**Kick-off: electric VTOL fixed-wing drone**

We are to build a battery-electric fixed-wing drone that takes off and lands vertically. The buyers are survey and inspection integrators. They fit their own sensors and fly from fields with no runway. Plan for 100 aircraft a year.

**Flight**
- Payload 5 kg. Take-off mass no more than 23 kg with that payload.
- Wingspan no more than 3.2 m.
- 90 minutes in the air with 3 kg of payload, cruising at about 80 km/h.
- Take-off and landing in a 10 m/s wind. Total vertical thrust must be at least 1.4 times the weight at full payload.
- Manoeuvres to 3 g, and a level touchdown at 1.5 m/s without lasting damage.
- Dry weather, −5 to +40 °C, often standing in full sun.

**What it must fit**
- Sensor modules measure up to 190 × 130 × 85 mm. Their ears take four M3 screws on 100 × 156 mm. They look straight down through a lens of up to 60 mm and draw 12 V, 5 A.
- The buyers' chargers and spare batteries are for a 44.4 V nominal lithium supply.
- For transport the aircraft comes apart with hand tools into pieces no longer than 1.4 m.

**Use**
- Crews change batteries and sensor modules in the field, without taking the aircraft apart.
- One switch, reached from outside the propellers, must stop every drive whatever the flight computer is doing.

**Our shop**
We are a sheet-forming, laser-cutting and light machining shop, with printing in house. We can't lay up moulded laminates. At this volume we use soft forming tools, not hard production moulds.

**Design reasoning**

## What the numbers ask for

My mass estimate is 19.7 kg without payload, so I size for 24.7 kg (242 N), not 23. Four cases lead:

- **Hover:** 242 / 4 = 61 N a rotor. I design for 98 N.
- **3 g in flight:** about 144 N m in the wing beside the pod (my estimate is 48 N m at 1 g).
- **Full lift thrust:** 2 × 98 N × 0.428 m = 84 N m at the outer of the screws that hold the wing to the pod.
- **Cruise:** at a lift-to-drag ratio of 12, drag is about 20 N.

## Going up, then forward

| Choice | Taken | Rejected, and why |
|---|---|---|
| Lift and cruise | four fixed lift rotors and a pusher | Tilting rotors: each holds 61 N in hover but would give only 5 N in cruise, and needs a joint good for 98 N. Tail-sitter: a 10 m/s wind on the upright wing pushes with 61 Pa × 0.88 m² × 1.2 = 65 N, a lean of 15° |
| Wing split | three pieces | Two halves are 1.6 m long; the limit is 1.4 m |
| Tail | inverted V across the booms | A level tail with an elevator and a rudder on each fin has three moving surfaces; the V has two |
| Skins | formed ASA, 0.75 to 1.0 mm | Aluminium at 0.5 mm weighs 1.35 kg/m²; ASA at 0.9 mm about 0.96 |
| Packs | two 12-cell packs in parallel | Two six-cell packs in series would each carry the whole current of the transition |

The booms hang under the centre wing at y = ±548 mm, just inside the seams at 574. The outer wings therefore come off without touching the lift wiring.

Each rotor leans 4° outward. That gives 61 × sin 4° × 0.45 m = 1.9 N m of yaw in hover, in the same direction as the rotor's own reaction torque, so yaw control roughly doubles. It costs 0.24% of lift.

## A wing without laminate

Area is 0.88 m². At a lift coefficient of 1.3 the wing stalls at 67 km/h fully loaded; 0.70 m² would raise that to 75, too near the cruise speed.

Carbon tubes carry the bending. The 28 × 25 mm main spar has a section modulus of 763 mm³ (its bore is 25.1), so 144 N m gives 189 MPa. A 25 × 22 mm joiner runs 204 mm into the centre wing and 303 mm into the outer one.

Formed skins are thin and soft. Plywood ribs, and stringers about 55 mm apart, hold them, and the upper skins are thicker because lift compresses them. The skins part on the chord plane, so they leave their tools without undercuts.

## Booms that carry 98 N at each end

An aluminium channel, 33.2 × 24 × 1.5 mm, is the boom's beam. A front rotor bends it with 98 N × 390 mm = 38 N m at the nearest wing screw. With the screw's hole taken out the modulus is about 400 mm³, so the stress is 95 MPa against a yield of 193. The formed shell round it takes torsion through plywood formers.

## A pod with a hole in its belly

Sensors go in from below, because the wing covers the top. The 300 mm opening cuts the hull where it is compressed in flight. I estimate that bare edges would buckle near 2.6 g, so a 12 × 3 mm ABS sill is bonded along each side. ABS grows with heat much as the ASA hull does.

The sensor hangs under a plate on four rubber dampers. The batteries lie forward, which puts the balance point at about x = 97 mm; the middle between the rotors is 100.

The 7075-T6 legs are the landing springs. At 550 N a front leg sees 550 × 144 mm / 158 mm³ = 500 MPa, its yield. Stopping 24.7 kg from 1.5 m/s with a spring force that rises to 2,200 N takes 25 mm of travel while the rotors still carry the weight; I estimate that the legs give 30 to 35.

## What turns, and what it needs

| Axis | Needed | Available |
|---|---|---|
| Lift rotor, direct drive | 1.7 N m in hover, 30 A at 0.056 N m/A; 2.7 N m at 98 N | 1.9 N m rated, 3 peak; 35 A continuous; two 8 × 16 × 5 mm bearings |
| Pusher, direct drive | 20 N × 22 m/s = 440 W of thrust power | 2.2 kW motor; mount designed for 90 N |
| Aileron | 0.35 N m at 30 m/s (551 Pa × 0.037 m² × 0.057 m × 0.3) | 0.8 N m rated, 2.2 peak, from a 20 mm arm on a 31 mm horn |

The ruddervators are shorter and use the same servo.

## How each family is made

| Pieces | Material | Process, and what it asks |
|---|---|---|
| Hull, decks, hatches, wing, tail and boom skins | ASA | formed on soft tools and routed; draft, and open edges |
| Frames, ribs, stringers, tray, wing plate | plywood; the rib at each joiner's outer end is aluminium 6061-T6 | laser; flat, with slots and tabs that set the positions |
| Control surfaces | ABS, spruce | laser-cut sheet on sawn strips |
| Nose, tail top, tail feet, servo covers | PA12 | printed; closed shapes without tools |
| Boom channels | aluminium 5052-H32 | laser and brake |
| Leg bows and legs | aluminium 7075-T6 | laser and brake; 8 mm plate would crack at the bows' 12 mm radius in the T6 state, so they are bent soft and then hardened |
| Posts, motor pads, couplings | aluminium 6061-T6 | sawn, milled or turned |
| Spars, joiners, tail tubes | carbon | bought tube, cut and drilled |

Motors, propellers, controllers, servos, packs, autopilot and connectors are bought.

## Current, compass and the stop switch

The packs hold 2 × 16 Ah × 44.4 V = 1,421 Wh. Hover takes about 4.3 kW, or 48 A from each pack, which is rated at 160 A.

The four pack leads run under the mast's compass as one flat bundle, minus, plus, plus, minus, so that their fields cancel. Power and signals cross to each boom through a blind-mate connector, and servo leads run inside the wings and tail tubes. Only the pusher's leads run outside.

The arming switch is in the right side of the nose, over 200 mm from the rotor discs. It opens the main switch and cuts all five drives directly.

## Building it and opening it again

1. Lock the pod's frames, tray and plates together, then close the hull halves round them.
2. Thread ribs onto the spars with the posts between them, add stringers and wiring, and close the skins.
3. Wire the boom channels, close their shells, then fit the motors.
4. Screw wing to pod and booms to wing, couple the tail, slide on the outer wings. Propellers go on last.

Each outer wing is locked by one M4 screw and each tail tube by a threaded collar. Packs lift out through the front hatch, sensors through the belly cover. Lift controllers unplug at windows under the booms.

## Check against the brief

- **23 kg with 5 kg of payload: missed.** I estimate 24.7 kg. The limit holds up to about 3.3 kg of payload. Laminate shells would save mass, but we can't make them. Flights with 5 kg need a lighter pair of packs, as the 90 minutes are asked only with 3 kg: by 1.7 kg on my estimate, and by whatever more the finished aircraft weighs. Their current rating, flight time and balance must be worked out.
- **Span 3.2 m: met as drawn,** 3,199 mm, but 1 mm doesn't cover forming tolerance and warm skins. The tips must be drawn shorter by what the two add up to.
- **Pieces under 1.4 m: met.** The longest is the pod with its pitot and pusher shaft, 1,258 mm. Lift propellers are turned crosswise or removed.
- **90 minutes with 3 kg: to be tested.** Cruise at 660 W and two minutes of hover use about 1,110 Wh, 78% of the packs.
- **80 km/h cruise: to be tested.** With 5 kg aboard it is only 1.2 times the stall speed, so crews should fly faster then. The autopilot enforces a lowest airspeed and a bank limit for the mass aboard, which the crew enters before take-off. Stall tests must set both limits before the first release; they cost range and make turns wider.
- **Thrust 1.4 times weight: to be tested.** 98 N a rotor gives 1.61 and 90 N gives 1.48. A thrust stand must settle it before flights with 5 kg.
- **10 m/s wind: to be tested.**
- **3 g: to be tested.** I expect the skins to wrinkle elastically from about 2.5 g upward and 1.5 g downward, and the pod's sides to dent under load. The pod and the wing need a load test; skin that stays marked must become thicker or get closer support.
- **1.5 m/s touchdown: to be tested** by dropping.
- **Sensor module: met in size, screws and supply; its view isn't shown.** 210 × 146 × 98 mm passes, the port is 70 mm, the screws match, and 12 V, 5 A is supplied. An 85 mm module ends 50 mm above the port, so the middle of its lens sees only 35° to each side. The ears may be up to 164 mm across, to pass between the rails that carry the dampers. The buyers must still give their lens angles and ear widths; wider ones need a larger port or rails further apart.
- **44.4 V supply: met** in voltage. Spare packs must also fit the bay, at 215 × 63 × 124 mm each, and have the same plug, which the buyers haven't confirmed yet.
- **Field changes: met. Stop switch: met while its lead is whole.** It stops the drives by closing a contact, so a broken lead would leave them live. A check of that lead before each take-off must be added.
- **−5 to +40 °C: to be tested,** with the pod and a wing loaded hot and cold. In full sun ASA grows about 0.09 mm per metre and °C, the carbon spars hardly at all. Whether the wing skins then wrinkle or strain their glue must be worked out first.
- **Dry weather: met,** but the pod isn't watertight.

One more weak spot: on a single pack the leads' fields no longer cancel, and the heading from the mast's compass can't be trusted. One pack's pair, 7.2 mm apart and carrying 97 A in hover, puts about 27 µT there; the earth's level field is about 20. The aircraft must still land then, so the autopilot steers by a second compass. It is bonded to the nose frame, about 250 mm ahead of the nearest pack lead, where I estimate 1 µT from the leads. The packs' inner wiring isn't in that sum, so a tethered hover on each pack alone must prove the place before the first release. The compass and its lead add about 20 g.

## Too heavy with 5 kg, and the proofs before release

The model that follows doesn't have the lighter packs or the shorter tips yet. The packs hold up only flights that weigh in above 23 kg, by my estimate those with more than 3.3 kg of payload. The shorter tips, the check of the stop switch's lead, the stall tests, the tethered hover and the tests of wind, 3 g, touchdown and temperature hold up the release of every aircraft.

design.py (build123d, millimetres) builds the pieces and their assembly, and ends with product, the parts list, where each made piece names the folder of its shop programs. Its other words: bodies: what moves as one, the first standing still; joins: how the copies of a body hold; joints: a tree, each at 0 in the pose drawn; stops: copies that meet at the end of a range; loops: pins that close a linkage; cables: drawn only; order: each copy with the way it comes from, and how far; show: about six seconds of the product at work; carries: the load of its use; yearly: how many are made in a year; spec: the ratings, loads, sizes and flows of such a product; drives: what moves each axis; tools: tool points with their payload; balances: it walks, flies, swims or balances. Part 1 of 5:

FILE: design.py
"""Electric VTOL fixed-wing drone: four lift rotors on two booms, a pusher, and an inverted V-tail. X runs aft, Y to the right wing."""

import functools
import math

from build123d import *


BOND = 0.2  # glue line
RIM = 0.09  # a formed shell stops so far short of its parting plane, for the glue
RUN_OUT = 10  # a moulded form runs on so far past an open end
THIN_PLY, PLY, THICK_PLY = 2, 3, 4
PLAY = 0.2  # of a tab in its slot
# Glass tape is laid wet inside each seam and laps both halves, which are closed in their dowelled tools
SEAM_TAPE, KEEL_TAPE, SIDE_TAPE, NOSE_TAPE = 0.2, 24, 15, 8  # thickness; width at the keel, and at a chine or a boom's side; how far it reaches behind a leading edge
EDGE_STRIP, FLAP_STRIP = (3, 18), (3, 13)  # a spruce wedge closes the trailing edge of the wing and of each control surface, from and to so far ahead of it

# ---- Wing
SPAN = 3200
WING_Z, INCIDENCE = 335, 2
DIHEDRAL = 0.9  # outside the seam
SEAM_Y, SEAM_GAP = 574, 0.7
FLAT_Y = 135  # the chord is constant over the pod
LEADING_X, LEADING_SWEEP = -90, 0.142  # where the edge would meet the centre line, and mm aft for each mm of span
TRAILING_X, TRAILING_SWEEP = 276, 0.03
WING_FOIL = (0.128, 0.038)  # thickness and camber as shares of the chord
EDGE = 1.2  # half the thickness of a trailing edge
CENTRE_SKIN, OUTER_SKIN = {1: 1.0, -1: 0.8}, {1: 0.8, -1: 0.75}  # above and below the chord; lift compresses the upper skins, so they are thicker
SKIN_GLUE = 0.12  # from a skin to the edge of a rib, a stringer or a frame
METAL_RIB_GLUE = 0.16  # more room below the aluminium rib, which grows less with heat than the skin
TIP_LENGTH, TIP_RAKE = 60, 125  # the quarter ellipse that rounds the tip
HUMP, HUMP_FROM = 17, 0.81  # the trailing edge rises into the rear deck, from this share of the chord on
NOTCH = [(-80, 154), (-48, 108)]  # the leading edge is cut back for the front deck
WING_HATCH_X, WING_HATCH_HALF = (28, 213), 90
HINGE_Y, LATCH_X, HATCH_SWING = 56, 187, 175.7  # the wing hatch's hinges and screws; open, it lies on the satellite puck
HINGE_PIN_Z, HATCH_SCREW = 1.8, 14
WING_WINDOW = (123, 150, 140)  # x, length, width of the opening to the pod
SPAR = (112, 12, 28, 25)  # x, z, outside, bore
REAR_SPAR = (222, 7, 12, 10)
JOINER_IN, JOINER_OUT, JOINER_BORE = 204, 303, 22  # lengths each side of the seam
PIN_IN, PIN_OUT = 60, 150
OUTER_SPAR = (52, 18, 16)  # behind the leading edge, outside, bore
POST, SHORT_POST, LONG_POST, POST_Z = 16, 20, 28, 326  # square hardpoints between the skins
POST_BORE, POST_PLAY = 8, 0.5  # depth, and the room all round an anchor and its screw
TENON = (6, 8)  # above a post's foot, and its height; it passes through the rib on each side
BOOM_Y = 548
BOOM_SCREW_X = (40, 204)
POD_SCREWS = ((52, 80), (172, 120))  # the front pair lies under the hatch
LOCK_X, LOCK_Y, LOCK_Z, LOCK = 138, 565, 15, 12  # the outer wing's locking screw and its block
TONGUE = (12, 4, 26)  # width, thickness, and the width of its head
RIB_SLEEVE = (160, 11, 9, 10)  # x, outside, bore and length: it guards the servo's lead in the aluminium rib, and passes its plug
WING_PLUG = (176, 9)  # x, z of the aileron servo's plug
CENTRE_RIBS = {"Hatch": 90, "Inner pod": 110.5, "Outer pod": 129.5, "Middle": 372, "Inner boom": 538.5, "Outer boom": 557.5, "Seam": 572.5}
OUTER_RIBS = {"Root": 576.1, "Joiner": 722, "Inner aileron": 875, "Inner servo": 1140, "Outer servo": 1300, "Tip": 1532}
INNER_HATCH_RIB = 70  # the front posts stand between two hatch ribs
# Stringers stand from skin to skin, about 55 apart, so that the skins don't buckle. Each has its two ends as x and y, at ribs, and laps the ribs between
BEHIND_SPAR = SPAR[0] + (SPAR[2] + THIN_PLY) / 2 + 0.1
AHEAD_OF_SPAR = LEADING_X + OUTER_SPAR[0] - (OUTER_SPAR[1] + THIN_PLY) / 2 - 0.2
CENTRE_STRINGERS = {**{name: [(x, -CENTRE_RIBS["Seam"]), (x, CENTRE_RIBS["Seam"])] for name, x in (("Nose", 18), ("Trailing", 236))},
                    **{name: [(x, CENTRE_RIBS["Outer pod"]), (x, CENTRE_RIBS["Inner boom"])] for name, x in (("Front", 70), ("Spar", BEHIND_SPAR), ("Rear", 184))}}
OUTER_STRINGERS = {"Leading": [(AHEAD_OF_SPAR + LEADING_SWEEP * y, y) for y in (OUTER_RIBS["Root"], OUTER_RIBS["Tip"])],
                   **{name: [(x0, OUTER_RIBS[first]), (x1, OUTER_RIBS[last])] for name, x0, first, x1, last in (
                       ("Joiner", 80, "Root", 97.5, "Inner aileron"), ("Lock", 155, "Root", 146, "Inner aileron"), ("Pin", 196, "Root", 196, "Inner aileron"), ("Root", 240, "Root", 240, "Inner aileron"),
                       ("Servo", 127, "Inner aileron", 160, "Outer servo"), ("Aileron", 183, "Inner aileron", 198, "Inner servo"), ("Tip", 192, "Outer servo", 212, "Tip"))}}
STRINGERS = CENTRE_STRINGERS | OUTER_STRINGERS
STRINGER_GLUE, EVEN_STRINGERS = 0.04, ("Spar", "Trailing")  # more room below, for glue and the formed skin's scatter; on all but these it doubles toward the seam
LAP, STRINGER_FLANGE, STRINGER_PITCH = 4, 5, 50  # depth of a rib's notch; what a window leaves at each skin, and from window to window

# ---- Control surfaces and their linkages
FLAP_CHORD, SLIT, HINGE_GAP = 57, 1.2, 1.2
FLAP_SKIN = 0.5
AILERON_Y = (878, 1529)
AILERON_RANGE, RUDDERVATOR_RANGE = (-22, 28), (-28, 20)  # trailing edge down is positive
TAPE, TAPE_WIDTH = 0.5, 16  # aramid hinge strip
WEDGE_GAP, FLAP_SPAR = 9.5, 14  # the lower skin starts so far behind the hinge, and the spar ends there
SERVO_AHEAD, ARM_Y, ARM = 62, -15, 20
SERVO = (36, 15, 33)  # case length, thickness, height
SERVO_END, SERVO_EAR = 9, 3.5  # from the case's end to the shaft, and to an ear's hole
COVER, COVER_BOSS = (70, 66, 1.6), (6, 9)
COVER_X = 9
HORN, HORN_PIN, HORN_ROOT = 2.5, (3, -31), 16
BALL, LINK, PUSHROD = 4.8, 18, 45

# ---- Pod: x, half width, belly, chine, top
POD = [(-545, 7, 221, 228, 235, 2.0, 2.0), (-520, 30, 200, 232, 262, 2.0, 2.0), (-480, 58, 180, 239, 295, 2.1, 2.0), (-425, 86, 162, 248, 326, 2.2, 2.0),
       (-350, 111, 146, 261, 350, 2.2, 2.0), (-250, 131, 136, 277, 361, 2.2, 2.0), (-140, 141, 132, 296, 361, 2.2, 2.2), (-50, 143, 131, 309, 358, 2.2, 2.8),
       (100, 143, 135, 319, 354, 2.2, 2.6), (200, 140, 143, 321, 348, 2.2, 2.2), (285, 131, 157, 320, 343, 2.2, 2.0), (370, 110, 177, 308, 338, 2.3, 2.0),
       (460, 77, 207, 293, 331, 2.5, 2.2), (535, 44, 234, 280, 322, 3.0, 3.0)]
POD_WALL, RECESS_CORNER = 1.0, 1.5  # the wall, and the radius at the foot of a hatch's recess
NOSE_X, NOSE_Z, TAIL_X = POD[0][0], POD[0][3], POD[-1][0]
CHIN_X, NOSE_TIP, NOSE_WALL, NOSE_FLANGE = -425, 16, 3, (14, 5)
FRONT_RISE, REAR_FALL = 9.5, 9.6  # slopes of the chine
SADDLE_Z, REAR_DECK_X = 322, 281.5
SADDLE = [(-72, 331), (-62, 326), (-40, 323), (-10, SADDLE_Z)]  # the hull's edge under the wing's nose
FRONT_DECK_LENGTH = 508
FRONT_HATCH = (89, 33, 351)  # start along the chine, height over it, length
REAR_HATCH = (20, 13.5, 156, 3)  # the same, and its slope against the chine
BLUNT = 1.1  # the rear hatch's sides are cut back so far, or they would end in a feather edge
HATCH_GAP, SEAL, SEAL_SQUEEZED, SEAL_WIDTH = 0.6, 1.5, 1, 7
FRONT_OPENING = [(52, 56), (98, 69), (338, 69)]
REAR_OPENING = [(26, 62), (132, 36)]
FRONT_KNOBS, REAR_KNOBS = [(315, 80)], [(13, 76), (143, 54)]
BUSH_D, BUSH_EDGE, SHORT_BUSH, LONG_BUSH = 8, 0.4, 11, 26
RIVET_NUT_HOLE, AERIAL_HOLE, SMA = 5, 6.5, (6.35, 0.706)  # M3 rivet nut; SMA bulkhead and its thread, 1/4-36
TONGUE_PIN, TONGUE_Z = 4, 14  # the front hatch's tongue
VENT = (330, 272, 4, 22)  # x, z, width, height
LEGS = {"Front": (-137, 129, 35), "Rear": (297, 152, 45)}  # x, top of the bow, slope
LEG_PLATE = (100, 50, 15, 3)  # length, width, depth and wall of the channel that carries a bow between two thick frames
LEG_FRAMES = {name: LEGS[leg][0] + side * (LEG_PLATE[1] + THICK_PLY) / 2 for name, leg, side in (("Pack", "Front", -1), ("Front leg", "Front", 1), ("Middle", "Rear", -1), ("Rear leg", "Rear", 1))}
FRAMES = {"Nose": -423.5, "Tray": -294, "Wing": -57, "Bay": -30, "Deck": 293, **LEG_FRAMES}
FRAME_WEB = 16
TAB, TRAY_TAB_Y, SHELF_TAB_Y, PLATE_TAB_Y = 14, 50, 85, 100  # the frames, the tray, the shelf and the wing plate lock together by tabs
TRAY_Z, TRAY_X = 176, (-304, -10)
PACK, PACK_X = (215, 63, 124), -138  # they bring the balance point near the middle between the rotors
PACK_PAD = (190, 100, 2.5)  # foam between the packs gives way when a cell swells
TRAY_WIDTH = 2 * (PACK[1] + PACK_PAD[2]) + 1
PACK_SOCKET_X, PACK_PLUG, PACK_POLE = -192, (36, 18, 22, 22), 8.5  # each pack unplugs under the front hatch
STRAP_X, STRAP = (-228, -137), (25, 1.2)  # both lie under the front hatch
FRONT_STOP, STOP_SCREWS = (110, 30, 20, 2), (18, 80)  # length, foot, height and wall of the angle ahead of the packs; its screws stand so far ahead of them, and apart
PAYLOAD_X, PAYLOAD_Z, PAYLOAD_PLATE = (FRAMES["Wing"] + FRAMES["Middle"]) / 2, 270, (170, 204, 3)
PAYLOAD_BARS, PAYLOAD_NOTCH = (10, 16), 112  # the plate is a frame: width of its cross bars, and of its sides where they are notched; length of the notches
PAYLOAD_SCREWS = (100, 156)  # the payload comes in through the belly and is screwed under its plate; 210 x 146 x 98 passes, and a lens may hang lower
BAY_RAIL, BAY_RAIL_Y = (332, 20, 15, 1.5), 103  # length, width, depth and wall of the angles under the payload's dampers, and their outer faces
RAIL_SLOT = 3  # wider than the rails' wall, for the laser
PAYLOAD_SOCKET_AT = (85, 215)  # y, z on the middle frame
BELLY_Z, BELLY_GAP, BELLY_CORNER, LENS_PORT = 178, 1, 8.5, 70  # the cover of the payload bay; its port also lets the cooling air in
SILL, SILL_WALL, SILL_LEAN, SILL_Z = 12, 3, 53, 266  # a sill lines each side of the bay's opening: its depth, its thickness, its lean from upright, and the height at which the two sills' planes meet
SILL_FRAMES, SILL_LEAD_IN = ("Wing", "Middle"), 0.8  # its ends lap into these frames
LEDGE, BELLY_SCREW_Y = (20, 74), 28  # depth and width of the ledge at each end of the bay that takes the cover's screws
TEE_NUT = (4.4, 12, 1)  # barrel, flange and its thickness
WING_PLATE_Z, WING_PLATE, WING_PLATE_WINDOW = 316.5, 6, (118, 190, 116, 14)  # top; thickness; x, length, width and corner of its window
DOUBLER_X, HEAD_ROOM = (-35, 95), 8  # a doubler on the wing plate carries the pull of the front wing screws out to the hull; its holes for the heads of the hangers' screws
POWER_SHELF, HANGER = (118, 220, 170), 25  # x, length, width
BOARD, BOARD_CORNER, BOARD_POST = (150, 92, 2), 3, 10
MAIN_SWITCH, MAIN_SWITCH_X = (46, 44, 18), -109  # on a tongue of the power shelf
VOLTS, PAYLOAD_KG = 44.4, 5
PACK_PADS, TAP_PAD = (-64, 9, 27), (-70, 18)  # on the board: x of the packs' wires, y of plus and of minus; and the main switch's unswitched tap, with its minus lead opposite
POLE, POLE_HOLE = 5.45, 4.5  # an XT90's pins stand so far from its middle
PUSHER_POLE_X, PUSHER_SOCKET, PUSHER_MOUTH, PUSHER_POLE_HOLE = 56, (21, 10.5, 27.1), 24.6, 3.8  # Amass XT90PW-M, lying: its mouth is so far from its pins
PUSHER_LUGS, LUG_SLOT = (9.4, 9.45), (1.4, 0.6)  # its two retaining lugs, from between the pins
LIFT_SOCKET_X, LIFT_SOCKET_Y, SIGNAL_SOCKET_X = (18, 35), 30, (-38, 26.5)  # these stand upright, one for each lift motor
POWER_PLUG, SIGNAL_PLUG, BOOM_PLUG, SERVO_PLUG = (21, 10.5, 16, 12), (20, 9, 10, 12), (36, 14, 16, 26), (13, 7, 10, 10)  # length, width, height of socket and of plug
LEAD_PLUG, BULLET, BULLET_PITCH = (8, 3, 10, 7), (4, 7, 5.5, 8), 6.5  # the plug in a servo's case; a phase plug's pin and sleeve, each across and long
BOOM_PLUG_X, BOOM_FLOAT = SPAR[0] + SPAR[2] / 2 + 0.5 + BOOM_PLUG[0] / 2, 0.8  # it lies against the main spar, and its contacts float so far each way
PLUG_GRIP = 0.04  # a hand plug's interference in its socket
REGULATOR, REGULATOR_X, REGULATOR_Y = (50, 22, 12), (-58, -2, 54), 63
REGULATOR_PAD_X, REGULATOR_PAD_Y = (-41.5, -10.5, 56), 41  # where their wires meet the board
DAMPER, SMALL_DAMPER = (15, 4), (10, 3)  # size and thread
SHELF_Z, SHELF_X, AUTOPILOT_X, PUSHER_ESC_X = 246, (302, 490), 362, 454
AUTOPILOT, RADIO, RECEIVER, AIRSPEED, PUSHER_ESC = (94, 44, 14), (56, 30, 14), (30, 18, 8), (24, 18, 10), (72, 34, 18)
FIN, COUPLER, COUPLER_AHEAD = 2.5, (9, 20), 17  # depth of the cases' fins; the tail aerial's coupler stands free ahead of the latch rail
RADIO_AT, RECEIVER_AT, AIRSPEED_Z = (338, -58), (326, 58), 254
COMPASS, COMPASS_Y = (20, 16, 8), 30  # the second compass, beside the airspeed sensor and clear of the pack leads
OUTLET = (506, 17, 22)  # x, y and size of the hole for the pusher's leads and the cooling air
AUTOPILOT_PLATE = (104, 66, 2)
ARMING_SWITCH, SWITCH_HOLE, SWITCH_BOSS = (-475, 220), 7.2, (14, 0.6, 6)  # x, z on the right side of the nose, clear of the rotors; its seats' size and depths
TAIL_RING, FIREWALL, FIREWALL_SCREWS = 10, 4, (46, 50)
TAIL_RING_BORE = 56
MAST_X, MAST_D, MAST_Z, PUCK_Z, PUCK = -82, 12, 340, 368, (66, 16)
MAST_COLLAR, MAST_TOP, MAST_BORE = (17, 20), (26, 2), 7
MAST_BRACKET = (14, 60)  # how far it reaches ahead of the mast, and its width at the frame
PITOT = (68, 8)
AERIAL = (284, 235, 112)  # x, z, length
BOW, BOW_WIDTH, BOW_FLAT, BOW_RADIUS, BOW_ARM = 8, 38, 42, 12, 40
LEG, FOOT_WIDTH, FOOT_RADIUS, FOOT, SOLE = 5, 22, 25, 22, 3
LEG_SCREWS = [(x, y) for x in (-10, 10) for y in (14, 32)]
STUD_PITCH, STUD_D, STUD = (22, 64), 12, {"Front": 22, "Rear": 27}  # four screws pass from a bow through hollow studs into its channel
LEG_BOLTS = (80, 9)  # the channel's bolts through each frame: apart, and above its back

# ---- Booms: x, half width, bottom, top, fullness
BOOM = [(-412, 37, 284, 320, 3.0), (-350, 37, 284, 320, 3.0), (-310, 31, 284, 321, 3.1),
        (-260, 23, 284, 322, 3.2), (-200, 21, 284, 322, 3.2), (-75, 21, 284, 322, 3.2), (-20, 26, 284, 333, 3.2), (60, 27, 284, 336, 3.2), (200, 26, 284, 333, 3.2),
        (290, 24, 284, 328, 3.2), (345, 21, 284, 322, 3.2), (440, 21, 284, 322, 3.2), (500, 31, 284, 321, 3.1), (550, 37, 284, 320, 3.0), (595, 30, 283, 321, 3.1),
        (630, 24, 283, 321, 3.2), (713, 17, 283, 317, 2.1)]
BOOM_NOSE = 62  # its first stretch is rounded to half an ellipse
BOOM_Z, BOOM_WALL, BOOM_KEEL = 300, 0.9, 2.5  # the lower shell is no fuller than this
CHANNEL_X, CHANNEL_Z, CHANNEL = (-377, 630), WING_PLATE_Z, (33.2, 24, 1.5)
ESC_X, ESC, ESC_WINDOW = (-137.5, 392.5), (70, 21, 15), (112, 28)  # each lift controller is cooled through a window in the keel, and comes out of it to be unplugged
BOOM_FORMER_X, MOTOR_FORMER_X = [x + side * 62.5 for x in ESC_X for side in (-1, 1)], (-300, 490)  # a former closes the boom at each end of a window
CLINCH = {3: (4.2, 6.3, 1.5), 5: (6.4, 8.7, 2)}  # self-clinching nuts: hole, body and its height
CLAMP_X, LEAD_CLAMP = (98, 182), (10, 18, 7, 9.5)  # it grips a controller's leads, and leaves them slack: length, width, drop to the leads, bore
BOOM_VENT = (499, 13, 7)
ANCHOR, ANCHOR_FLANGE, ANCHOR_SHOULDER = (10, 18.5), (18, 3), 13
SPACER_D, SPACER_EDGE = 16, 0.8
ROTOR_X, CANT = (-350, 550), 4
PAD_D, PAD, PAD_SCREWS, PAD_SLOT = 60, 5, (46, 16), (17.5, 13, 7.6)
MOTOR_CIRCLE = 30
LIFT_MOTOR = dict(bell=69, high=28, base=60, stator=62, stack=15, teeth=24, poles=28)
PUSHER_MOTOR = dict(bell=58, high=50, base=54, stator=50, stack=34, teeth=12, poles=14)
MOTOR_BASE, SHAFT, BEARING = 5.5, 8, (16, 5)
PUSHER_WINDOW = (8, 15, 6)  # six cooling windows in the shoulder of the pusher's bell: radial depth, width and height
PROP_HUB, PROP_SCREWS, CLAMP_PLATE = (28, 5), 18, 2
# blades: radius, chord, angle, thickness
LIFT_BLADE = [(10, 19, 0, 4.4), (24, 20, 3, 4.4), (40, 32, 9, 4.4), (58, 52, 17, 4.4), (80, 55, 18, 4.2), (130, 47, 13, 3.4), (190, 36, 9, 2.6), (250, 26, 7, 1.9), (279.5, 21, 6, 1.4)]
PUSHER_BLADE = [(9, 17, 40, 9), (24, 20, 44, 8), (45, 33, 42, 6), (70, 42, 32, 5), (110, 39, 21, 4), (160, 30, 14, 3), (210, 19, 11, 2), (241, 7, 10, 1)]
PROP_ANGLES = (-95, -44, 29, -21)  # front right, front left, rear right, rear left
PUSHER_Z, PUSHER_ANGLE, ADAPTER, PUSHER_HUB, PUSHER_STUD = 282, 23, 10, 14, 46

# ---- Tail
TUBE_D, STUB_WALL, TUBE_WALL = 30, 1.5, 1
STUB_X, STUB_SCREW_X = (580, 742), (586, 624)
LINER_X, LINER_WALL = (STUB_X[0], CHANNEL_X[1]), 2  # bonded into the carbon stub, it takes the screws' threads and keeps the tube round
COUPLING_THREAD, COUPLING_PITCH = 34, 1.5
COUPLING_X, COUPLING_BORE, COUPLING_SPIGOT, COUPLING_PILOT = 764, 16, 26, (24, 10)  # where its halves meet
COUPLING_FLANGE = (32, 3)
FRONT_HOLLOW, REAR_HOLLOW = (23, 12), (20, 40)  # each half is bored out from its spigot's end: size and depth
INSERT, INSERT_FLANGE, INSERT_GAP, KEYWAY = 14, (22, 2), 1, (3, 9.4)  # the connector's halves: length, flange, room between them; width of their keyway, and its reach from the axis
COLLAR_D, COLLAR_X, COLLAR_MOUTH = 40, (744, 784), 10  # its mouth is bored clear of the thread, so that it is free after 10 of the 12 to the cross screws
SET_SCREW_X = 772  # it locks the collar from below
CROSS_SCREW_X, CROSS_SCREW_LEAN = (733, 799), 55
SOCKET_X, SOCKET_DEPTH = 935, 80
FOOT_PIN = (20, 3, 5)  # x, size and length of the dowel from below that clocks the tube in its foot
SOCKET = [(0, 18, 0), (45, 18, 0), (90, 18, 0), (130, 16, -1), (170, 11, -4), (200, 5.5, -6.5), (216, 2, -7.5)]  # x, radius, drop
TAIL_LEADING, TAIL_CHORD, TAIL_FOIL = 20, 197, (0.115, 0)
TAIL_SKIN = 0.8
TAIL_SLOPE, TAIL_TOP_HALF = 31.5, 104
PANEL_MIDDLE, PANEL_HALF, RUDDERVATOR_HALF = 267, 245, 223  # along the slope, from the tube
TAIL_SPAR, TAIL_RIB_Y, PRINT_WALL = (40, 12, 10), 62, 1.2  # x, outside, bore
TAIL_STUB = (80, 8, 17)

# Clearance holes and pilots
CLEAR = {2: 2.2, 3: 3.4, 4: 4.5, 5: 5.5}
TAPPING_PILOT, TAPPING_CLEAR = 1.7, 2.4
BASE = (Align.CENTER, Align.CENTER, Align.MIN)
HANG = (Align.CENTER, Align.CENTER, Align.MAX)


# ---------------------------------------------------------------- Frames of reference

def sin(angle):
    return math.sin(math.radians(angle))


def cos(angle):
    return math.cos(math.radians(angle))


def tan(angle):
    return math.tan(math.radians(angle))


def slope(rise, run):
    return math.degrees(math.atan2(rise, run))


def point(place, x=0, y=0, z=0):
    return (place * Pos(x, y, z)).position


def port(place):
    """The same place on the left side."""
    plane, flip = Plane(place), lambda v: (v.X, -v.Y, v.Z)
    return Plane(flip(plane.origin), flip(plane.x_dir), flip(plane.z_dir)).location


def both(*places):
    """Each place on the right, then on the left."""
    return [p for place in places for p in (place, port(place))]


def within(frames, places):
    return [frame * place for frame in frames for place in places]


def grid(dx, dy, z=0):
    return [Pos(i * dx / 2, j * dy / 2, z) for i in (-1, 1) for j in (-1, 1)]


FLIP = Rot(180, 0, 0)
ALONG_X, ALONG_Y = Rot(0, 90, 0), Rot(-90, 0, 0)
WING = Pos(0, 0, WING_Z) * Rot(0, INCIDENCE, 0)
OUTER = WING * Pos(0, SEAM_Y, 0) * Rot(DIHEDRAL, 0, 0) * Pos(0, -SEAM_Y, 0)
FRONT_DECK = Pos(NOSE_X, 0, NOSE_Z) * Rot(0, -FRONT_RISE, 0)
REAR_DECK = Pos(REAR_DECK_X, 0, SADDLE_Z) * Rot(0, REAR_FALL, 0)
FRONT_LID = Pos(FRONT_HATCH[0], 0, FRONT_HATCH[1])
REAR_LID = Pos(REAR_HATCH[0], 0, REAR_HATCH[1]) * Rot(0, -REAR_HATCH[3], 0)
BOOM_AXIS = Pos(0, BOOM_Y, BOOM_Z)
WEB = Pos(0, BOOM_Y, CHANNEL_Z)
TAIL_FOOT = Pos(SOCKET_X, BOOM_Y, BOOM_Z)
FOOT_SLOPE = Rot(0, INCIDENCE, 0) * Pos(TAIL_LEADING, 0, 0) * Rot(-TAIL_SLOPE, 0, 0)
PANEL = TAIL_FOOT * FOOT_SLOPE * Pos(0, -PANEL_MIDDLE, 0)
SLOPE_LENGTH = (BOOM_Y - TAIL_TOP_HALF) / cos(TAIL_SLOPE)
TAIL_TOP = Pos(SOCKET_X, 0, BOOM_Z) * Rot(0, INCIDENCE, 0) * Pos(TAIL_LEADING, 0, SLOPE_LENGTH * sin(TAIL_SLOPE))
PUSHER = Pos(TAIL_X + FIREWALL, 0, PUSHER_Z) * ALONG_X
PADS = [place * Rot(0, 0, 180 * (k % 2)) for k, place in enumerate(both(*(WEB * Pos(x, 0, 0) for x in ROTOR_X)))]
MOTOR_SEAT = Pos(0, 0, PAD) * Rot(-CANT, 0, 0)
MOTORS = [place * MOTOR_SEAT for place in PADS]
BELLS = [place * Rot(0, 0, angle + 180 * (k % 2)) for k, (place, angle) in enumerate(zip(MOTORS, PROP_ANGLES))]
PUSHER_BELL = PUSHER * Rot(0, 0, PUSHER_ANGLE)


# ---------------------------------------------------------------- Aerofoils

def closed(curve, *corners):
    """A wire from a curve and the corners that lead from its end back to its start."""
    stops = [curve @ 1, *map(Vector, corners), curve @ 0]
    return Wire([curve, *(Edge.make_line(a, b) for a, b in zip(stops, stops[1:]))])


def spline(points):
    return Edge.make_spline([Vector(p) for p in points], parameters=list(range(len(points))))


class Foil:
    """One aerofoil section. side is 1 above the chord and -1 below it; heights count away from the chord."""

    def __init__(self, nose, chord, shape, skin, depth=None, hump=0):
        self.nose, self.chord, self.shape, self.skin, self.depth, self.hump = nose, chord, shape, skin, depth or chord, hump
        self.tail = nose + chord
        self.rib_inset = (skin[1] + SKIN_GLUE, skin[-1] - skin[1])  # from the outside to a rib's edge, and how much more below

    def height(self, x, side):
        s, (thick, camber) = max((x - self.nose) / self.chord, 0), self.shape
        half = 5 * thick * (0.2969 * math.sqrt(s) - 0.126 * s - 0.3516 * s**2 + 0.2843 * s**3 - 0.1036 * s**4)  # NACA four-digit
        mean = camber * ((0.8 * s - s * s) / 0.16 if s < 0.4 else (0.2 + 0.8 * s - s * s) / 0.36)
        hump = self.hump * (max(s - HUMP_FROM, 0) / (1 - HUMP_FROM)) ** 1.7 * (side > 0)
        return self.depth * (half + side * mean) + EDGE * math.sqrt(s) + hump

    def under(self, t, side, wall):
        """The point that lies wall under the surface; t runs from 0 at the nose to 1 at the tail."""
        x, x2 = (self.nose + self.chord * v * v for v in (t, t + 1e-5))
        way = Vector(x2 - x, self.height(x2, side) - self.height(x, side)).normalized()
        return x + wall * way.Y, self.height(x, side) - wall * way.X

    def points(self, side, wall=0, end=None, count=20, more=0):
        first = next(k / 200 for k in range(200) if self.under((k + 1) / 200, side, wall)[1] > 0)
        last = math.sqrt(((end or self.tail - wall) - self.nose) / self.chord)
        return [self.under(first + (last - first) * k / count, side, wall + more * (1 if k > 5 else 0.66 if k else 0)) for k in range(count + 1)]

    def half(self, y, side, wall=0, skirt=0):
        """The outline on one side of the chord, with a skirt that flares out beyond it."""
        points = [(x, y, side * z) for x, z in self.points(side, wall)]
        if wall > 0:
            points[0] = (points[0][0], y, -0.2 * side)
        (x0, _, _), (x1, _, z1) = points[0], points[-1]
        corners = [(x1 + 0.05 * (abs(z1) + skirt), y, -side * skirt), (x0 - 0.05 * skirt, y, -side * skirt)]
        return closed(spline(points), *corners[:1 + bool(skirt)])

    def whole(self, wall=0, more=0, end=None, y=0, lean=0):
        """The whole outline; with a wall it ends square where it has become thin. more is added to the wall below, toward the tail, and lean shears it for a mitre."""
        end = end or next(x for x in range(round(self.tail), 0, -1) if self.height(x, 1) + self.height(x, -1) > 2 * wall + more + 2.3)
        upper, lower = ([(x, side * z) for x, z in self.points(side, wall, end, 14, more * (side < 0))] for side in (1, -1))
        return closed(spline([(x, y + lean * z, z) for x, z in upper[:0:-1] + lower]))

    def middle(self, x):
        return (self.height(x, 1) - self.height(x, -1)) / 2

    def lining(self, x, side, more=0):
        """The z up or down to which a stringer or a strip reaches; more is added to the inset below."""
        rise = self.height(x + 0.5, side) - self.height(x - 0.5, side)
        return side * (self.height(x, side) - (self.skin[side] + SKIN_GLUE + more * (side < 0)) * math.hypot(1, rise))


TIP_Y = SPAN / 2 - TIP_LENGTH
TAIL = Foil(0, TAIL_CHORD, TAIL_FOIL, {1: TAIL_SKIN, -1: TAIL_SKIN})


def wing(y, rake=0, thin=1):
    flat = max(abs(y), FLAT_Y)
    nose, tail = LEADING_X + LEADING_SWEEP * flat, TRAILING_X + TRAILING_SWEEP * flat
    return Foil(nose + rake, tail - nose - rake, WING_FOIL, CENTRE_SKIN if flat <= SEAM_Y else OUTER_SKIN, (tail - nose) * thin, HUMP * max(1 - (y / FLAT_Y) ** 2, 0))


def steps(a, b, count):
    return [a + (b - a) * k / count for k in range(count + 1)]


def wing_loft(y0, y1, side, wall, skirt, count=6):
    return Solid.make_loft([wing(y).half(y, side, wall, skirt) for y in steps(y0, y1, count)])


def centre_wing_body(side, wall=0, skirt=0, past=0):
    """The centre wing above or below its chord; past lengthens it at the open ends."""
    ends = (-SEAM_Y - past, -FLAT_Y, FLAT_Y, SEAM_Y + past)
    first, *others = (wing_loft(a, b, side, wall, skirt) for a, b in zip(ends, ends[1:]))
    return first.fuse(*others)


def outer_wing_body(side, wall=0, skirt=0, past=0):
    tip = [wing(TIP_Y + TIP_LENGTH * sin(a), TIP_RAKE * (1 - cos(a)), 0.12 + 0.88 * cos(a)).half(TIP_Y + (TIP_LENGTH - wall) * sin(a), side, wall * (1 - (0.45 if side > 0 else 0.25) * sin(a) ** 10), skirt)
           for a in steps(0, 84, 8)]
    return wing_loft(SEAM_Y + SEAM_GAP - past, TIP_Y, side, wall, skirt, 10).fuse(Solid.make_loft(tip))


def tail_panel_body(side, wall=0, skirt=0, past=0):
    return Solid.extrude(Face(TAIL.half(-PANEL_HALF - past, side, wall, skirt)), (0, 2 * (PANEL_HALF + past), 0))


def hinge_point(foil, y):
    """The hinge lies in the strip under the upper skin."""
    x = foil.tail - FLAP_CHORD
    return Vector(x, y, foil.height(x, 1) - (foil.skin[1] + FLAP_SKIN + TAPE) / 2 - BOND)


class Flap:
    """An aileron or a ruddervator: its hinge in the frame of its wing, and its servo's seat and its wedge in the frame of its hinge."""

    def __init__(self, foil_at, y0, y1):
        a, b = hinge_point(foil_at(y0), y0), hinge_point(foil_at(y1), y1)
        middle, along = (a + b) / 2, (b - a).normalized()
        aft = along.cross(Vector(0, 0, 1)).normalized()
        self.hinge, self.foil_at, self.ends = Plane(middle, aft, aft.cross(along)).location, foil_at, (y0, y1)
        self.gap = (b - a).length
        self.length = round(self.gap - 2 * SLIT)
        foil = foil_at(middle.Y)
        top, bottom = (lambda x, side=side: side * foil.height(middle.X + x, side) - middle.Z for side in (1, -1))
        self.upper = [(x, top(x)) for x in (HINGE_GAP / 2, FLAP_CHORD)]
        self.lower = [(x, bottom(x)) for x in (WEDGE_GAP, FLAP_CHORD)]
        self.tape = Rot(0, slope(top(-TAPE_WIDTH / 2) - self.inside(TAPE_WIDTH / 2, 1) - foil.skin[1], TAPE_WIDTH), 0)
        reach = COVER[0] / 2 + 6
        x0, x1 = (COVER_X - SERVO_AHEAD + v for v in (-reach, reach))
        rise = (bottom(x1) - bottom(x0)) / (x1 - x0)
        level = max(bottom(x) - rise * (x + SERVO_AHEAD) for x in steps(x0, x1, 8))
        self.seat = Pos(-SERVO_AHEAD, 0, level + foil.skin[-1] + BOND - COVER[2]) * Rot(0, -slope(rise, 1), 0)

    def inside(self, x, side):
        (x0, z0), (x1, z1) = self.upper if side > 0 else self.lower
        rise = (z1 - z0) / (x1 - x0)
        return z0 + rise * (x - x0) - side * FLAP_SKIN * math.hypot(1, rise)

    def sheet(self, side):
        """Where a skin's outer face starts."""
        (x0, z0), (x1, z1) = self.upper if side > 0 else self.lower
        return Pos(x0, 0, z0) * Rot(0, slope(z0 - z1, x1 - x0), 0), round(math.hypot(x1 - x0, z1 - z0), 1)

    def cut_out(self):
        at = Plane(self.hinge)
        return Pos(at.origin.X, at.origin.Y) * Rot(0, 0, slope(at.x_dir.Y, at.x_dir.X))


AILERON = Flap(wing, *AILERON_Y)
RUDDERVATOR = Flap(lambda y: TAIL, -RUDDERVATOR_HALF, RUDDERVATOR_HALF)


# ---------------------------------------------------------------- Pod and boom lofts

def row_at(rows, x):
    """The sizes at x, on curves that pass through the rows and never overshoot them."""
    rates = [[(v - u) / (b[0] - a[0]) for u, v in zip(a, b)] for a, b in zip(rows, rows[1:])]
    slopes = [rates[0], *([2 * p * q / (p + q) if p * q > 0 else 0 for p, q in zip(a, b)] for a, b in zip(rates, rates[1:])), rates[-1]]
    k = min(max(sum(r[0] <= x for r in rows) - 1, 0), len(rows) - 2)
    h = rows[k + 1][0] - rows[k][0]
    t = (x - rows[k][0]) / h
    return [(1 + 2 * t) * (1 - t) ** 2 * a + t * (1 - t) ** 2 * h * p + t * t * (3 - 2 * t) * b + t * t * (t - 1) * h * q for a, b, p, q in zip(rows[k], rows[k + 1], slopes[k], slopes[k + 1])][1:]


class Arch:
    """A section from its crown to its rim, where it is 2 x half wide. It runs on a quarter past the rim, which gives the draft. n: 2 is an ellipse, 3 is full."""

    def __init__(self, half, rim, crown, n):
        self.base, self.high, self.n = rim - (crown - rim) / 4, 1.25 * (crown - rim), n
        self.half = half / (1 - 0.2**n) ** (1 / n)

    def y(self, z):
        return self.half * (1 - abs((z - self.base) / self.high) ** self.n) ** (1 / self.n)

    def z(self, y):
        return self.base + self.high * (1 - abs(y / self.half) ** self.n) ** (1 / self.n)

    def at(self, angle):
        """angle runs from 0 at the crown to 90 at the side."""
        reach = (abs(sin(angle)) ** self.n + abs(cos(angle)) ** self.n) ** (-1 / self.n)
        return Vector(self.half * reach * sin(angle), self.base + self.high * reach * cos(angle))


def hull(x):
    half, belly, chine, _, n, _ = row_at(POD, x)
    return Arch(half, chine, belly, n)


def chine(x):
    return min(NOSE_Z + (x - NOSE_X) * tan(FRONT_RISE), SADDLE_Z - (x - REAR_DECK_X) * tan(REAR_FALL))


def deck(x):
    half, _, _, top, _, n = row_at(POD, x)
    return Arch(half, chine(x), top, n)


def boom(x, side):
    half, bottom, top, n = row_at(BOOM, x)
    share = math.sqrt(1 - max(1 - (x - BOOM[0][0]) / BOOM_NOSE, 0) ** 2)
    return Arch(share * half, 0, share * ((top if side > 0 else bottom) - BOOM_Z), n if side > 0 else min(n, BOOM_KEEL))


def arch_points(arch_at, x, wall=0, angles=steps(-90, 90, 20)):
    """(y, z) along the section at x, wall under the surface."""
    here, ahead, behind, out = arch_at(x), arch_at(x - 0.1), arch_at(x + 0.1), []
    for a in angles:
        way = (here.at(a + 0.1) - here.at(a - 0.1)).normalized()
        inward = Vector(way.Y, -way.X) * math.copysign(1, here.high)
        p = here.at(a) + inward * wall * math.hypot(1, (behind.at(a) - ahead.at(a)).dot(inward) / 0.2)
        out.append((p.X, p.Y))
    return out


def stations(x0, x1, count, nose):
    """Places for sections, closer together toward the nose."""
    return [nose + t * t for t in steps(math.sqrt(x0 - nose), math.sqrt(x1 - nose), count)]


def arch_loft(arch_at, xs, wall=0, reach=None):
    """reach: the height to which the sides run on straight."""
    wires = []
    for x in xs:
        points = [(x, y, z) for y, z in arch_points(arch_at, x, wall)]
        if reach:
            skirts = [Wire.make_polygon(run, False).edges() for run in ([(x, 0, reach), (x, points[0][1], reach), points[0]], [points[-1], (x, points[-1][1], reach), (x, 0, reach)])]
        wires.append(Wire([*skirts[0], spline(points), *skirts[1]]) if reach else closed(spline(points)))
    return Solid.make_loft(wires)


@functools.cache
def hull_body(wall=0):
    return arch_loft(hull, steps(CHIN_X - RUN_OUT, TAIL_X + RUN_OUT, 40), wall, 400 + 10 * bool(wall))


def recess(length, wall, draft=3):
    """The ledge that is sunk in a deck for a hatch; draft: of its rear wall."""
    x0, x1, floor, high = -HATCH_GAP - wall, length + HATCH_GAP + wall, -SEAL_SQUEEZED - wall, 90
    with BuildPart() as part:
        with BuildSketch(Plane.XZ) as profile:
            Polygon((x0, floor), (x1, floor), (x1 + high * tan(draft), floor + high), (x0 - high * tan(3), floor + high), align=None)
            fillet(profile.vertices().group_by(Axis.Y)[0], RECESS_CORNER + wall)
        extrude(amount=200, both=True)
    return part.part


@functools.cache
def front_crown(wall=0):
    return FRONT_DECK.inverse() * arch_loft(deck, stations(NOSE_X + 7 - bool(wall), -30 + bool(wall), 22, NOSE_X), wall)


@functools.cache
def rear_crown(wall=0):
    return REAR_DECK.inverse() * arch_loft(deck, steps(REAR_DECK_X - 10 - bool(wall), TAIL_X + 14 + bool(wall), 14), wall)


def front_deck_body(wall=0):
    body = front_crown(wall) - FRONT_LID * recess(FRONT_HATCH[2], wall)
    rim, = (wire for face in body.faces() for wire in face.inner_wires())
    return body.fillet(wall, rim.edges()) if wall else body


def rear_deck_body(wall=0):
    return rear_crown(wall) - REAR_LID * recess(REAR_HATCH[2], wall, REAR_HATCH[3] + 2)


def boom_stations(wall):
    return stations(BOOM[0][0] + 0.3 + 1.2 * wall, ROTOR_X[0], 8, BOOM[0][0]) + steps(ROTOR_X[0] + 20, BOOM[-1][0] + 50 + wall, 31)


@functools.cache
def boom_body(side, wall=0):
    """The boom above or below its middle. On top it is pressed in to carry the wing."""
    body = arch_loft(lambda x: boom(x, side), boom_stations(wall), wall, -side * (12 + wall))
    if side < 0:
        return body
    saddle = wing_loft(BOOM_Y - 45, BOOM_Y + 45, -1, -0.5 - wall, 30, 2)
    heel = max((edge for edge in saddle.edges() if edge.center().Z < 0), key=lambda edge: edge.center().X)
    return body - BOOM_AXIS.inverse() * WING * saddle.fillet(0.6 + 1.6 * wall, [heel])


def slab(x0, x1, side=1, gap=0):
    """All on one side of the XY plane, from x0 to x1."""
    return Solid.make_box(x1 - x0, 4000, 1000, Plane((x0, -2000, min(side, 0) * 1000 + side * gap)))


def left(part):
    return part.mirror(Plane.XZ)


# ---------------------------------------------------------------- What the router cuts from the formed skins

def sides(half):
    """A half outline and its mirror image, anticlockwise."""
    return [(x, -y) for x, y in half] + half[::-1]


def spots(*places):
    return [(x, side * y) for x, y in places for side in (1, -1)]


def centre_trim(side):
    with BuildSketch() as trim:
        Polygon(*sides([(NOTCH[0][0] - 20, NOTCH[0][1]), *NOTCH]), align=None)
        fillet(trim.vertices(), 5)
        if side > 0:
            with Locations((sum(WING_HATCH_X) / 2, 0)):
                RectangleRounded(WING_HATCH_X[1] - WING_HATCH_X[0] + 5, 2 * WING_HATCH_HALF + 2, 2.2)
            for x, y, z in [*((x, BOOM_Y, 22) for x in BOOM_SCREW_X), (*POD_SCREWS[1], 22)]:
                with Locations(*spots((x - z * tan(INCIDENCE), y))):
                    Circle(6.5)
            with Locations(*spots((LOCK_X, LOCK_Y))):
                Circle(4.5)
        else:
            with Locations((WING_WINDOW[0], 0)):
                RectangleRounded(WING_WINDOW[1], WING_WINDOW[2] - 12, 12)
            with Locations(*spots(*((x + 0.4, y) for x, y in (*POD_SCREWS, *((x, BOOM_Y) for x in BOOM_SCREW_X))))):
                Circle(SPACER_D / 2 + 0.5)
            with Locations(*spots((BOOM_PLUG_X, BOOM_Y))):
                RectangleRounded(BOOM_PLUG[0] + 6, BOOM_PLUG[1] + 7, 4)
    return trim.sketch


def flap_trim(flap, side):
    with BuildSketch() as trim:
        with Locations(flap.cut_out()):
            with Locations((FLAP_CHORD / 2 + 5 - HINGE_GAP / 2, 0)):
                RectangleRounded(FLAP_CHORD + 10, flap.gap, 1.6)
            if side < 0:
                with Locations((COVER_X - SERVO_AHEAD, 0)):
                    RectangleRounded(COVER[0] + 1, COVER[1] + 1, 4.5)
    return trim.sketch


def hull_trim():
    """Drawn on the XZ plane."""
    step = SADDLE[0][0]
    with BuildSketch() as trim:
        ends = [(x, chine(x)) for x in (CHIN_X - 10, step, TAIL_X + 10)]
        Polygon(*ends[:2], *SADDLE, (REAR_DECK_X, SADDLE_Z), ends[2], (ends[2][0], 400), (ends[0][0], 400), align=None)
        fillet([v for v in trim.vertices() if v.Y < 320 and abs(v.X - step) < 1], 1.6)
        with Locations(VENT[:2]):
            SlotOverall(VENT[3], VENT[2], rotation=90)
        with Locations(((FRAMES["Bay"] + FRAMES["Middle"]) / 2, BELLY_Z)):
            RectangleRounded(FRAMES["Middle"] - FRAMES["Bay"], 60, BELLY_CORNER, align=(Align.CENTER, Align.MAX))
    return trim.sketch


def frame_ply(name):
    return THICK_PLY if name in LEG_FRAMES else PLY


def ledge_place(name, way):
    """On top of a cover ledge, between its nuts; its tabs point toward -X."""
    x = FRAMES[name] + way * (frame_ply(name) + LEDGE[0]) / 2
    return Pos(x, 0, round(hull(x).z(BELLY_SCREW_Y)) - 2 + LONG_BUSH + THICK_PLY) * Rot(0, 0, 90 - 90 * way)


LEDGES = {"Bay": ledge_place("Bay", 1), "Middle": ledge_place("Middle", -1)}
LEDGE_HOLES = [Pos(0, side * BELLY_SCREW_Y) for side in (1, -1)]
BELLY_NUTS = within(LEDGES.values(), LEDGE_HOLES)


def belly_trim():
    """The corners, the lens port and the holes for the bushes."""
    with BuildSketch() as trim:
        for x, way in ((FRAMES["Bay"], 1), (FRAMES["Middle"], -1)):
            y, cut = hull(x).y(BELLY_Z), BELLY_CORNER + 1.5
            Polygon(*[(x - way * 16, y - cut - 16), (x + way * (cut + 16), y + 16), (x - way * 16, y + 16)][::way], align=None)
        mirror(about=Plane.XZ)
        with Locations((PAYLOAD_X, 0)):
            Circle(LENS_PORT / 2)
        with Locations(*((nut.position.X, nut.position.Y) for nut in BELLY_NUTS)):
            Circle(BUSH_D / 2 + 0.1)
    return trim.sketch


def deck_opening(half, lid):
    with BuildSketch() as opening:
        Polygon(*sides([(point(lid, x).X, y) for x, y in half]), align=None)
        fillet(opening.vertices(), 12)
    return opening.sketch


def front_deck_trim():
    (x0, y0), (x1, y1) = NOTCH
    rim, top = (x0 - 2 - NOSE_X) / cos(FRONT_RISE), FRONT_DECK_LENGTH
    with BuildSketch() as trim:
        add(deck_opening(FRONT_OPENING, FRONT_LID))
        Polygon((rim, y0), (top + 4, y1 - 10), (top + 14, y1 - 10), (top + 14, y0 + 12), (rim, y0 + 12), align=None)
        mirror(about=Plane.XZ)
    return trim.sketch


def rear_deck_trim():
    """The opening, and the two ends, which stand upright on the craft."""
    with BuildSketch() as trim:
        add(deck_opening(REAR_OPENING, REAR_LID))
        for x, way in ((REAR_DECK_X + 0.5, -1), (TAIL_X - BOND, 1)):
            edge = [point(REAR_DECK.inverse(), x, y, z) for y, z in arch_points(deck, x, 0, steps(-90, 90, 10))]
            edge = [(p.X + (way < 0) * 0.1, p.Y * 1.04) for p in edge]
            far, wide = edge[5][0] + way * 24, edge[-1][1] + 12
            Polygon(*[*edge, (edge[-1][0], wide), (far, wide), (far, -wide), (edge[0][0], -wide)][::-way], align=None)
    return trim.sketch


def hatch_trim(knobs):
    with BuildSketch() as trim:
        with Locations(*spots(*knobs)):
            Circle(BUSH_D / 2 + 0.1)
    return trim.sketch

def hatch_rim(lid, x0, x1):
    """(x, y) along the line where a hatch's outside meets its ledge."""
    return [(x, deck(p.X).y(p.Z)) for x in steps(x0, x1, 8) for p in [point(lid, x)]]


def rear_hatch_trim():
    rim = [(x, y - BLUNT) for x, y in hatch_rim(REAR_DECK * REAR_LID, -6, REAR_HATCH[2] + 6)]
    with BuildSketch() as trim:
        Polygon(*rim, (rim[-1][0], rim[0][1] + 12), (rim[0][0], rim[0][1] + 12), align=None)
        mirror(about=Plane.XZ)
        add(hatch_trim(REAR_KNOBS))
    return trim.sketch


def boom_trim(side):
    with BuildSketch() as trim:
        with Locations(*((x, 0) for x in ROTOR_X)):
            Circle(PAD_D / 2 + 1) if side > 0 else RectangleRounded(PAD_SCREWS[0] + 14, PAD_SCREWS[1] + 12, 6)
        if side > 0:
            with Locations(*((x, 0) for x in BOOM_SCREW_X)):
                Circle(SPACER_D / 2 + 0.1)
            with Locations((BOOM_PLUG_X, 0)):
                RectangleRounded(BOOM_PLUG[0] + 4, BOOM_PLUG[1] + 5, 3)
            with Locations((BOOM_VENT[0], 0)):
                RectangleRounded(*BOOM_VENT[1:], 2.5)
        else:
            with Locations(*((x, 0) for x in ESC_X)):
                RectangleRounded(*ESC_WINDOW, 4)
    return trim.sketch


def routed(outer, inner, keep, trim, plane=Plane.XY):
    """A formed skin: the outer body less the inner one, within keep, less what the router cuts."""
    with BuildPart() as skin:
        add(outer)
        add(keep, mode=Mode.INTERSECT)
        add(inner, mode=Mode.SUBTRACT)
        extrude(plane.from_local_coords(trim), amount=400, both=True, mode=Mode.SUBTRACT)
    return skin.part


# ---------------------------------------------------------------- Skins

OFF_CHORD = {side: slab(-200, 500, side, RIM) for side in (1, -1)}


def make_centre_upper_skin():
    return routed(centre_wing_body(1), centre_wing_body(1, CENTRE_SKIN[1], 2, 1), OFF_CHORD[1], centre_trim(1))


def make_centre_lower_skin():
    return routed(centre_wing_body(-1), centre_wing_body(-1, CENTRE_SKIN[-1], 2, 1), OFF_CHORD[-1], centre_trim(-1))


def wing_hatch_body(wall=0, past=5):
    return wing_loft(-WING_HATCH_HALF - past, WING_HATCH_HALF + past, 1, wall, 2 + wall)


def make_wing_hatch():
    keep = Solid.make_box(WING_HATCH_X[1] - WING_HATCH_X[0] + 3, 2 * WING_HATCH_HALF, 60, Plane((WING_HATCH_X[0] - 1.5, -WING_HATCH_HALF, 0)))
    return routed(wing_hatch_body(), wing_hatch_body(CENTRE_SKIN[1], 6), keep, hatch_trim([(LATCH_X, HINGE_Y)]))


@functools.cache
def make_right_upper_skin():
    return routed(outer_wing_body(1), outer_wing_body(1, OUTER_SKIN[1], 2, 1), OFF_CHORD[1], flap_trim(AILERON, 1))


@functools.cache
def make_right_lower_skin():
    return routed(outer_wing_body(-1), outer_wing_body(-1, OUTER_SKIN[-1], 2, 1), OFF_CHORD[-1], flap_trim(AILERON, -1))


def make_left_upper_skin():
    return left(make_right_upper_skin())


def make_left_lower_skin():
    return left(make_right_lower_skin())


def make_tail_outer_skin():
    return routed(tail_panel_body(1), tail_panel_body(1, TAIL_SKIN, 2, 1), OFF_CHORD[1], flap_trim(RUDDERVATOR, 1))


def make_tail_inner_skin():
    return routed(tail_panel_body(-1), tail_panel_body(-1, TAIL_SKIN, 2, 1), OFF_CHORD[-1], flap_trim(RUDDERVATOR, -1))


def side_seat(x, z):
    """On the hull's left side."""
    p, aft, up = (Vector(x + dx, -hull(x + dx).y(z + dz), z + dz) for dx, dz in ((0, 0), (1, 0), (0, 1)))
    return Plane(p, aft - p, (aft - p).cross(up - p)).location


def outlet_seat():
    x, y, _ = OUTLET
    p, aft, out = (Vector(x + dx, -y - dy, hull(x + dx).z(y + dy)) for dx, dy in ((0, 0), (1, 0), (0, 1)))
    return Plane(p, aft - p, (aft - p).cross(out - p)).location


AERIAL_SEAT, SWITCH_SEAT = side_seat(*AERIAL[:2]), port(side_seat(*ARMING_SWITCH))
BOWS = {name: Pos(x, 0, top) for name, (x, top, _) in LEGS.items()}
STUD_HOLES = grid(*STUD_PITCH)
STUDS = within(BOWS.values(), STUD_HOLES)


@functools.cache
def make_right_hull():
    with BuildPart() as half:
        add(routed(hull_body(), hull_body(POD_WALL), Solid.make_box(TAIL_X - RIM - CHIN_X, 200, 380, Plane((CHIN_X, RIM, 0))), hull_trim(), Plane.XZ))
        with Locations(*STUDS[1::2]):
            Cylinder(STUD_D / 2 + 0.1, STUD["Rear"], align=BASE, mode=Mode.SUBTRACT)
    return half.part


def make_left_hull():
    with BuildPart() as half:
        add(left(make_right_hull()))
        with Locations(AERIAL_SEAT):
            Cylinder(AERIAL_HOLE / 2, 10, mode=Mode.SUBTRACT)
        with Locations(outlet_seat()):
            Cylinder(OUTLET[2] / 2, 16, mode=Mode.SUBTRACT)
    return half.part


def make_belly_cover():
    keep = Solid.make_box(FRAMES["Middle"] - FRAMES["Bay"] - 2 * BELLY_GAP, 300, BELLY_Z - BELLY_GAP, Plane((FRAMES["Bay"] + BELLY_GAP, -150, 0)))
    return routed(hull_body(), hull_body(POD_WALL), keep, belly_trim())


def nut_places(lid, knobs):
    return [lid * Pos(x, y, -SEAL_SQUEEZED) for x, y in spots(*knobs)]


FRONT_NUTS, REAR_NUTS = nut_places(FRONT_LID, FRONT_KNOBS), nut_places(REAR_LID, REAR_KNOBS)
MAST = Pos(MAST_X, 0, MAST_Z)
TONGUE_SEAT = Pos(0, 0, TONGUE_Z) * ALONG_X


def make_front_deck():
    with BuildPart() as part:
        add(routed(front_deck_body(), front_deck_body(POD_WALL), slab(NOSE_TIP, FRONT_DECK_LENGTH, 1, RIM), front_deck_trim()))
        with Locations(*FRONT_NUTS):
            Cylinder(RIVET_NUT_HOLE / 2, 6, mode=Mode.SUBTRACT)
        with Locations(FRONT_DECK.inverse() * MAST * Pos(0, 0, MAST_COLLAR[1])):
            Cylinder(MAST_D / 2 + 0.1, 30, mode=Mode.SUBTRACT)
        with Locations(FRONT_LID * TONGUE_SEAT):
            Cylinder(TONGUE_PIN / 2 + 0.5, 12, mode=Mode.SUBTRACT)
    return part.part


def make_rear_deck():
    with BuildPart() as part:
        add(routed(rear_deck_body(), rear_deck_body(POD_WALL), slab(-20, 300, 1, RIM), rear_deck_trim()))
        with Locations(*REAR_NUTS):
            Cylinder(RIVET_NUT_HOLE / 2, 6, mode=Mode.SUBTRACT)
    return part.part


def make_front_hatch():
    return routed(*(FRONT_LID.inverse() * front_crown(wall) for wall in (0, POD_WALL)), slab(0, FRONT_HATCH[2]), hatch_trim(FRONT_KNOBS))


def make_rear_hatch():
    return routed(*(REAR_LID.inverse() * rear_crown(wall) for wall in (0, POD_WALL)), slab(0, REAR_HATCH[2]), rear_hatch_trim())


def boom_shell(side):
    return routed(boom_body(side), boom_body(side, BOOM_WALL), slab(-500, BOOM[-1][0], side, RIM), boom_trim(side))


@functools.cache
def make_right_boom_top():
    return boom_shell(1)


def make_left_boom_top():
    return left(make_right_boom_top())


def make_boom_bottom():
    return boom_shell(-1)


# ---------------------------------------------------------------- Wing structure

def flat_of(wire, plane):
    """A wire that lies in the plane, as a face for a sketch on it."""
    face = Face(plane.to_local_coords(wire))
    return face if face.normal_at().Z > 0 else -face


def between(there, back):
    """The face between two curves that run opposite ways."""
    return flat_of(Wire([there, Edge.make_line(there @ 1, back @ 0), back, Edge.make_line(back @ 1, there @ 0)]), Plane.XY)


def rib(foil, thick, holes, windows=(), slots=(), start=None, end=None, inset=None, posts=()):
    """holes: x, z, diameter. windows: from x to x, on the mean line. slots: x, z, length, height. posts: x of those whose tenons it takes."""
    with BuildPart() as part:
        with BuildSketch(Plane.XZ):
            add(flat_of(foil.whole(*(inset or foil.rib_inset), end and end + 2), Plane.XZ))
            for x, edge in ((start, Align.MAX), (end, Align.MIN)):
                if x:
                    with Locations((x, 0)):
                        Rectangle(100, 100, align=(edge, Align.CENTER), mode=Mode.SUBTRACT)
            for x, z, d in holes:
                with Locations((x, z)):
                    Circle(d / 2, mode=Mode.SUBTRACT)
            for a, b in windows:
                high = round(min(foil.height(x, 1) + foil.height(x, -1) for x in (a + 4, b - 4))) - 13
                with Locations(((a + b) / 2, foil.middle((a + b) / 2))):
                    RectangleRounded(b - a, high, min(high / 2 - 0.5, 6), mode=Mode.SUBTRACT)
            for x, z, long, high in slots:
                with Locations((x, z)):
                    Rectangle(long, high, mode=Mode.SUBTRACT)
            for x in posts:
                tenon = point(WING.inverse(), x, 0, POST_Z + TENON[0] + TENON[1] / 2)
                with Locations((tenon.X, tenon.Z)):
                    Rectangle(POST + PLAY, TENON[1] + PLAY, rotation=INCIDENCE, mode=Mode.SUBTRACT)
        extrude(amount=thick / 2, both=True)
    return part.part


RIB_START, POD_RIB_END = NOTCH[1][0] + 4.3, 256
CABLE_WAY = (132, 159)
RAIL, RAIL_Z = (16, 3), 13
TONGUE_SLOT = (LOCK_X, LOCK_Z - TONGUE[1] / 2, TONGUE[0] + 0.3, TONGUE[1] + 0.3)
PLUG_SLOT = (*WING_PLUG, SERVO_PLUG[0] + 0.3, SERVO_PLUG[1] + 0.3)


def stringer_x(name, y):
    (x0, y0), (x1, y1) = STRINGERS[name]
    return x0 + (x1 - x0) * (y - y0) / (y1 - y0)


def stringer_lean(name):
    return slope(stringer_x(name, 1) - stringer_x(name, 0), 1)


def crosses(name, y):
    return STRINGERS[name][0][1] < y < STRINGERS[name][1][1]


def lap_floor(name, y):
    return wing(max(abs(y), FLAT_Y)).lining(stringer_x(name, y), 1) - LAP


def notches(y, thick):
    """The slots in the top edge of a rib for the stringers that cross it."""
    return [(stringer_x(name, y), lap_floor(name, y) + LAP, THIN_PLY / cos(lean) + thick * abs(tan(lean)) + PLAY, 2 * LAP) for name in STRINGERS if crosses(name, y) for lean in [stringer_lean(name)]]


def open_ends(y):
    """A rib stops short of the seam tape and of the trailing strip."""
    return {"start": wing(y + PLY / 2).nose + NOSE_TAPE + 2, "end": wing(y - PLY / 2).tail - EDGE_STRIP[1] - BOND}


def centre_rib(name, windows, holes=(), thick=PLY, slots=(), **more):
    y, tubes = CENTRE_RIBS[name], [(x, z, d + BOND) for x, z, d, _ in (SPAR, REAR_SPAR)]
    return rib(wing(y + thick / 2), thick, [*tubes, *holes], windows, [*slots, *notches(y, thick)], **more)


def make_hatch_rib():
    rail = (LATCH_X, RAIL_Z - RAIL[1] / 2, RAIL[0] + PLAY, RAIL[1] + PLAY)
    return centre_rib("Hatch", [(-25, 10), CABLE_WAY], thick=THICK_PLY, slots=[rail], start=RIB_START, end=POD_RIB_END, posts=POD_SCREWS[0][:1])


def pod_rib(name):
    return centre_rib(name, [(-25, 10), (26, 64), CABLE_WAY], start=RIB_START, end=POD_RIB_END, posts=POD_SCREWS[1][:1])


def make_inner_pod_rib():
    return pod_rib("Inner pod")


def make_outer_pod_rib():
    return pod_rib("Outer pod")


def make_middle_rib():
    return centre_rib("Middle", [(-12, 11), (25, 63), (CABLE_WAY[0], 177)], **open_ends(CENTRE_RIBS["Middle"]))


def make_inner_boom_rib():
    return centre_rib("Inner boom", [CABLE_WAY], [(*WING_PLUG, 8)], posts=BOOM_SCREW_X, **open_ends(CENTRE_RIBS["Inner boom"]))


def make_outer_boom_rib():
    return centre_rib("Outer boom", [], [(*WING_PLUG, 8)], posts=BOOM_SCREW_X, **open_ends(CENTRE_RIBS["Outer boom"]))


def make_seam_rib():
    return centre_rib("Seam", [(24, 88)], slots=[TONGUE_SLOT, PLUG_SLOT])
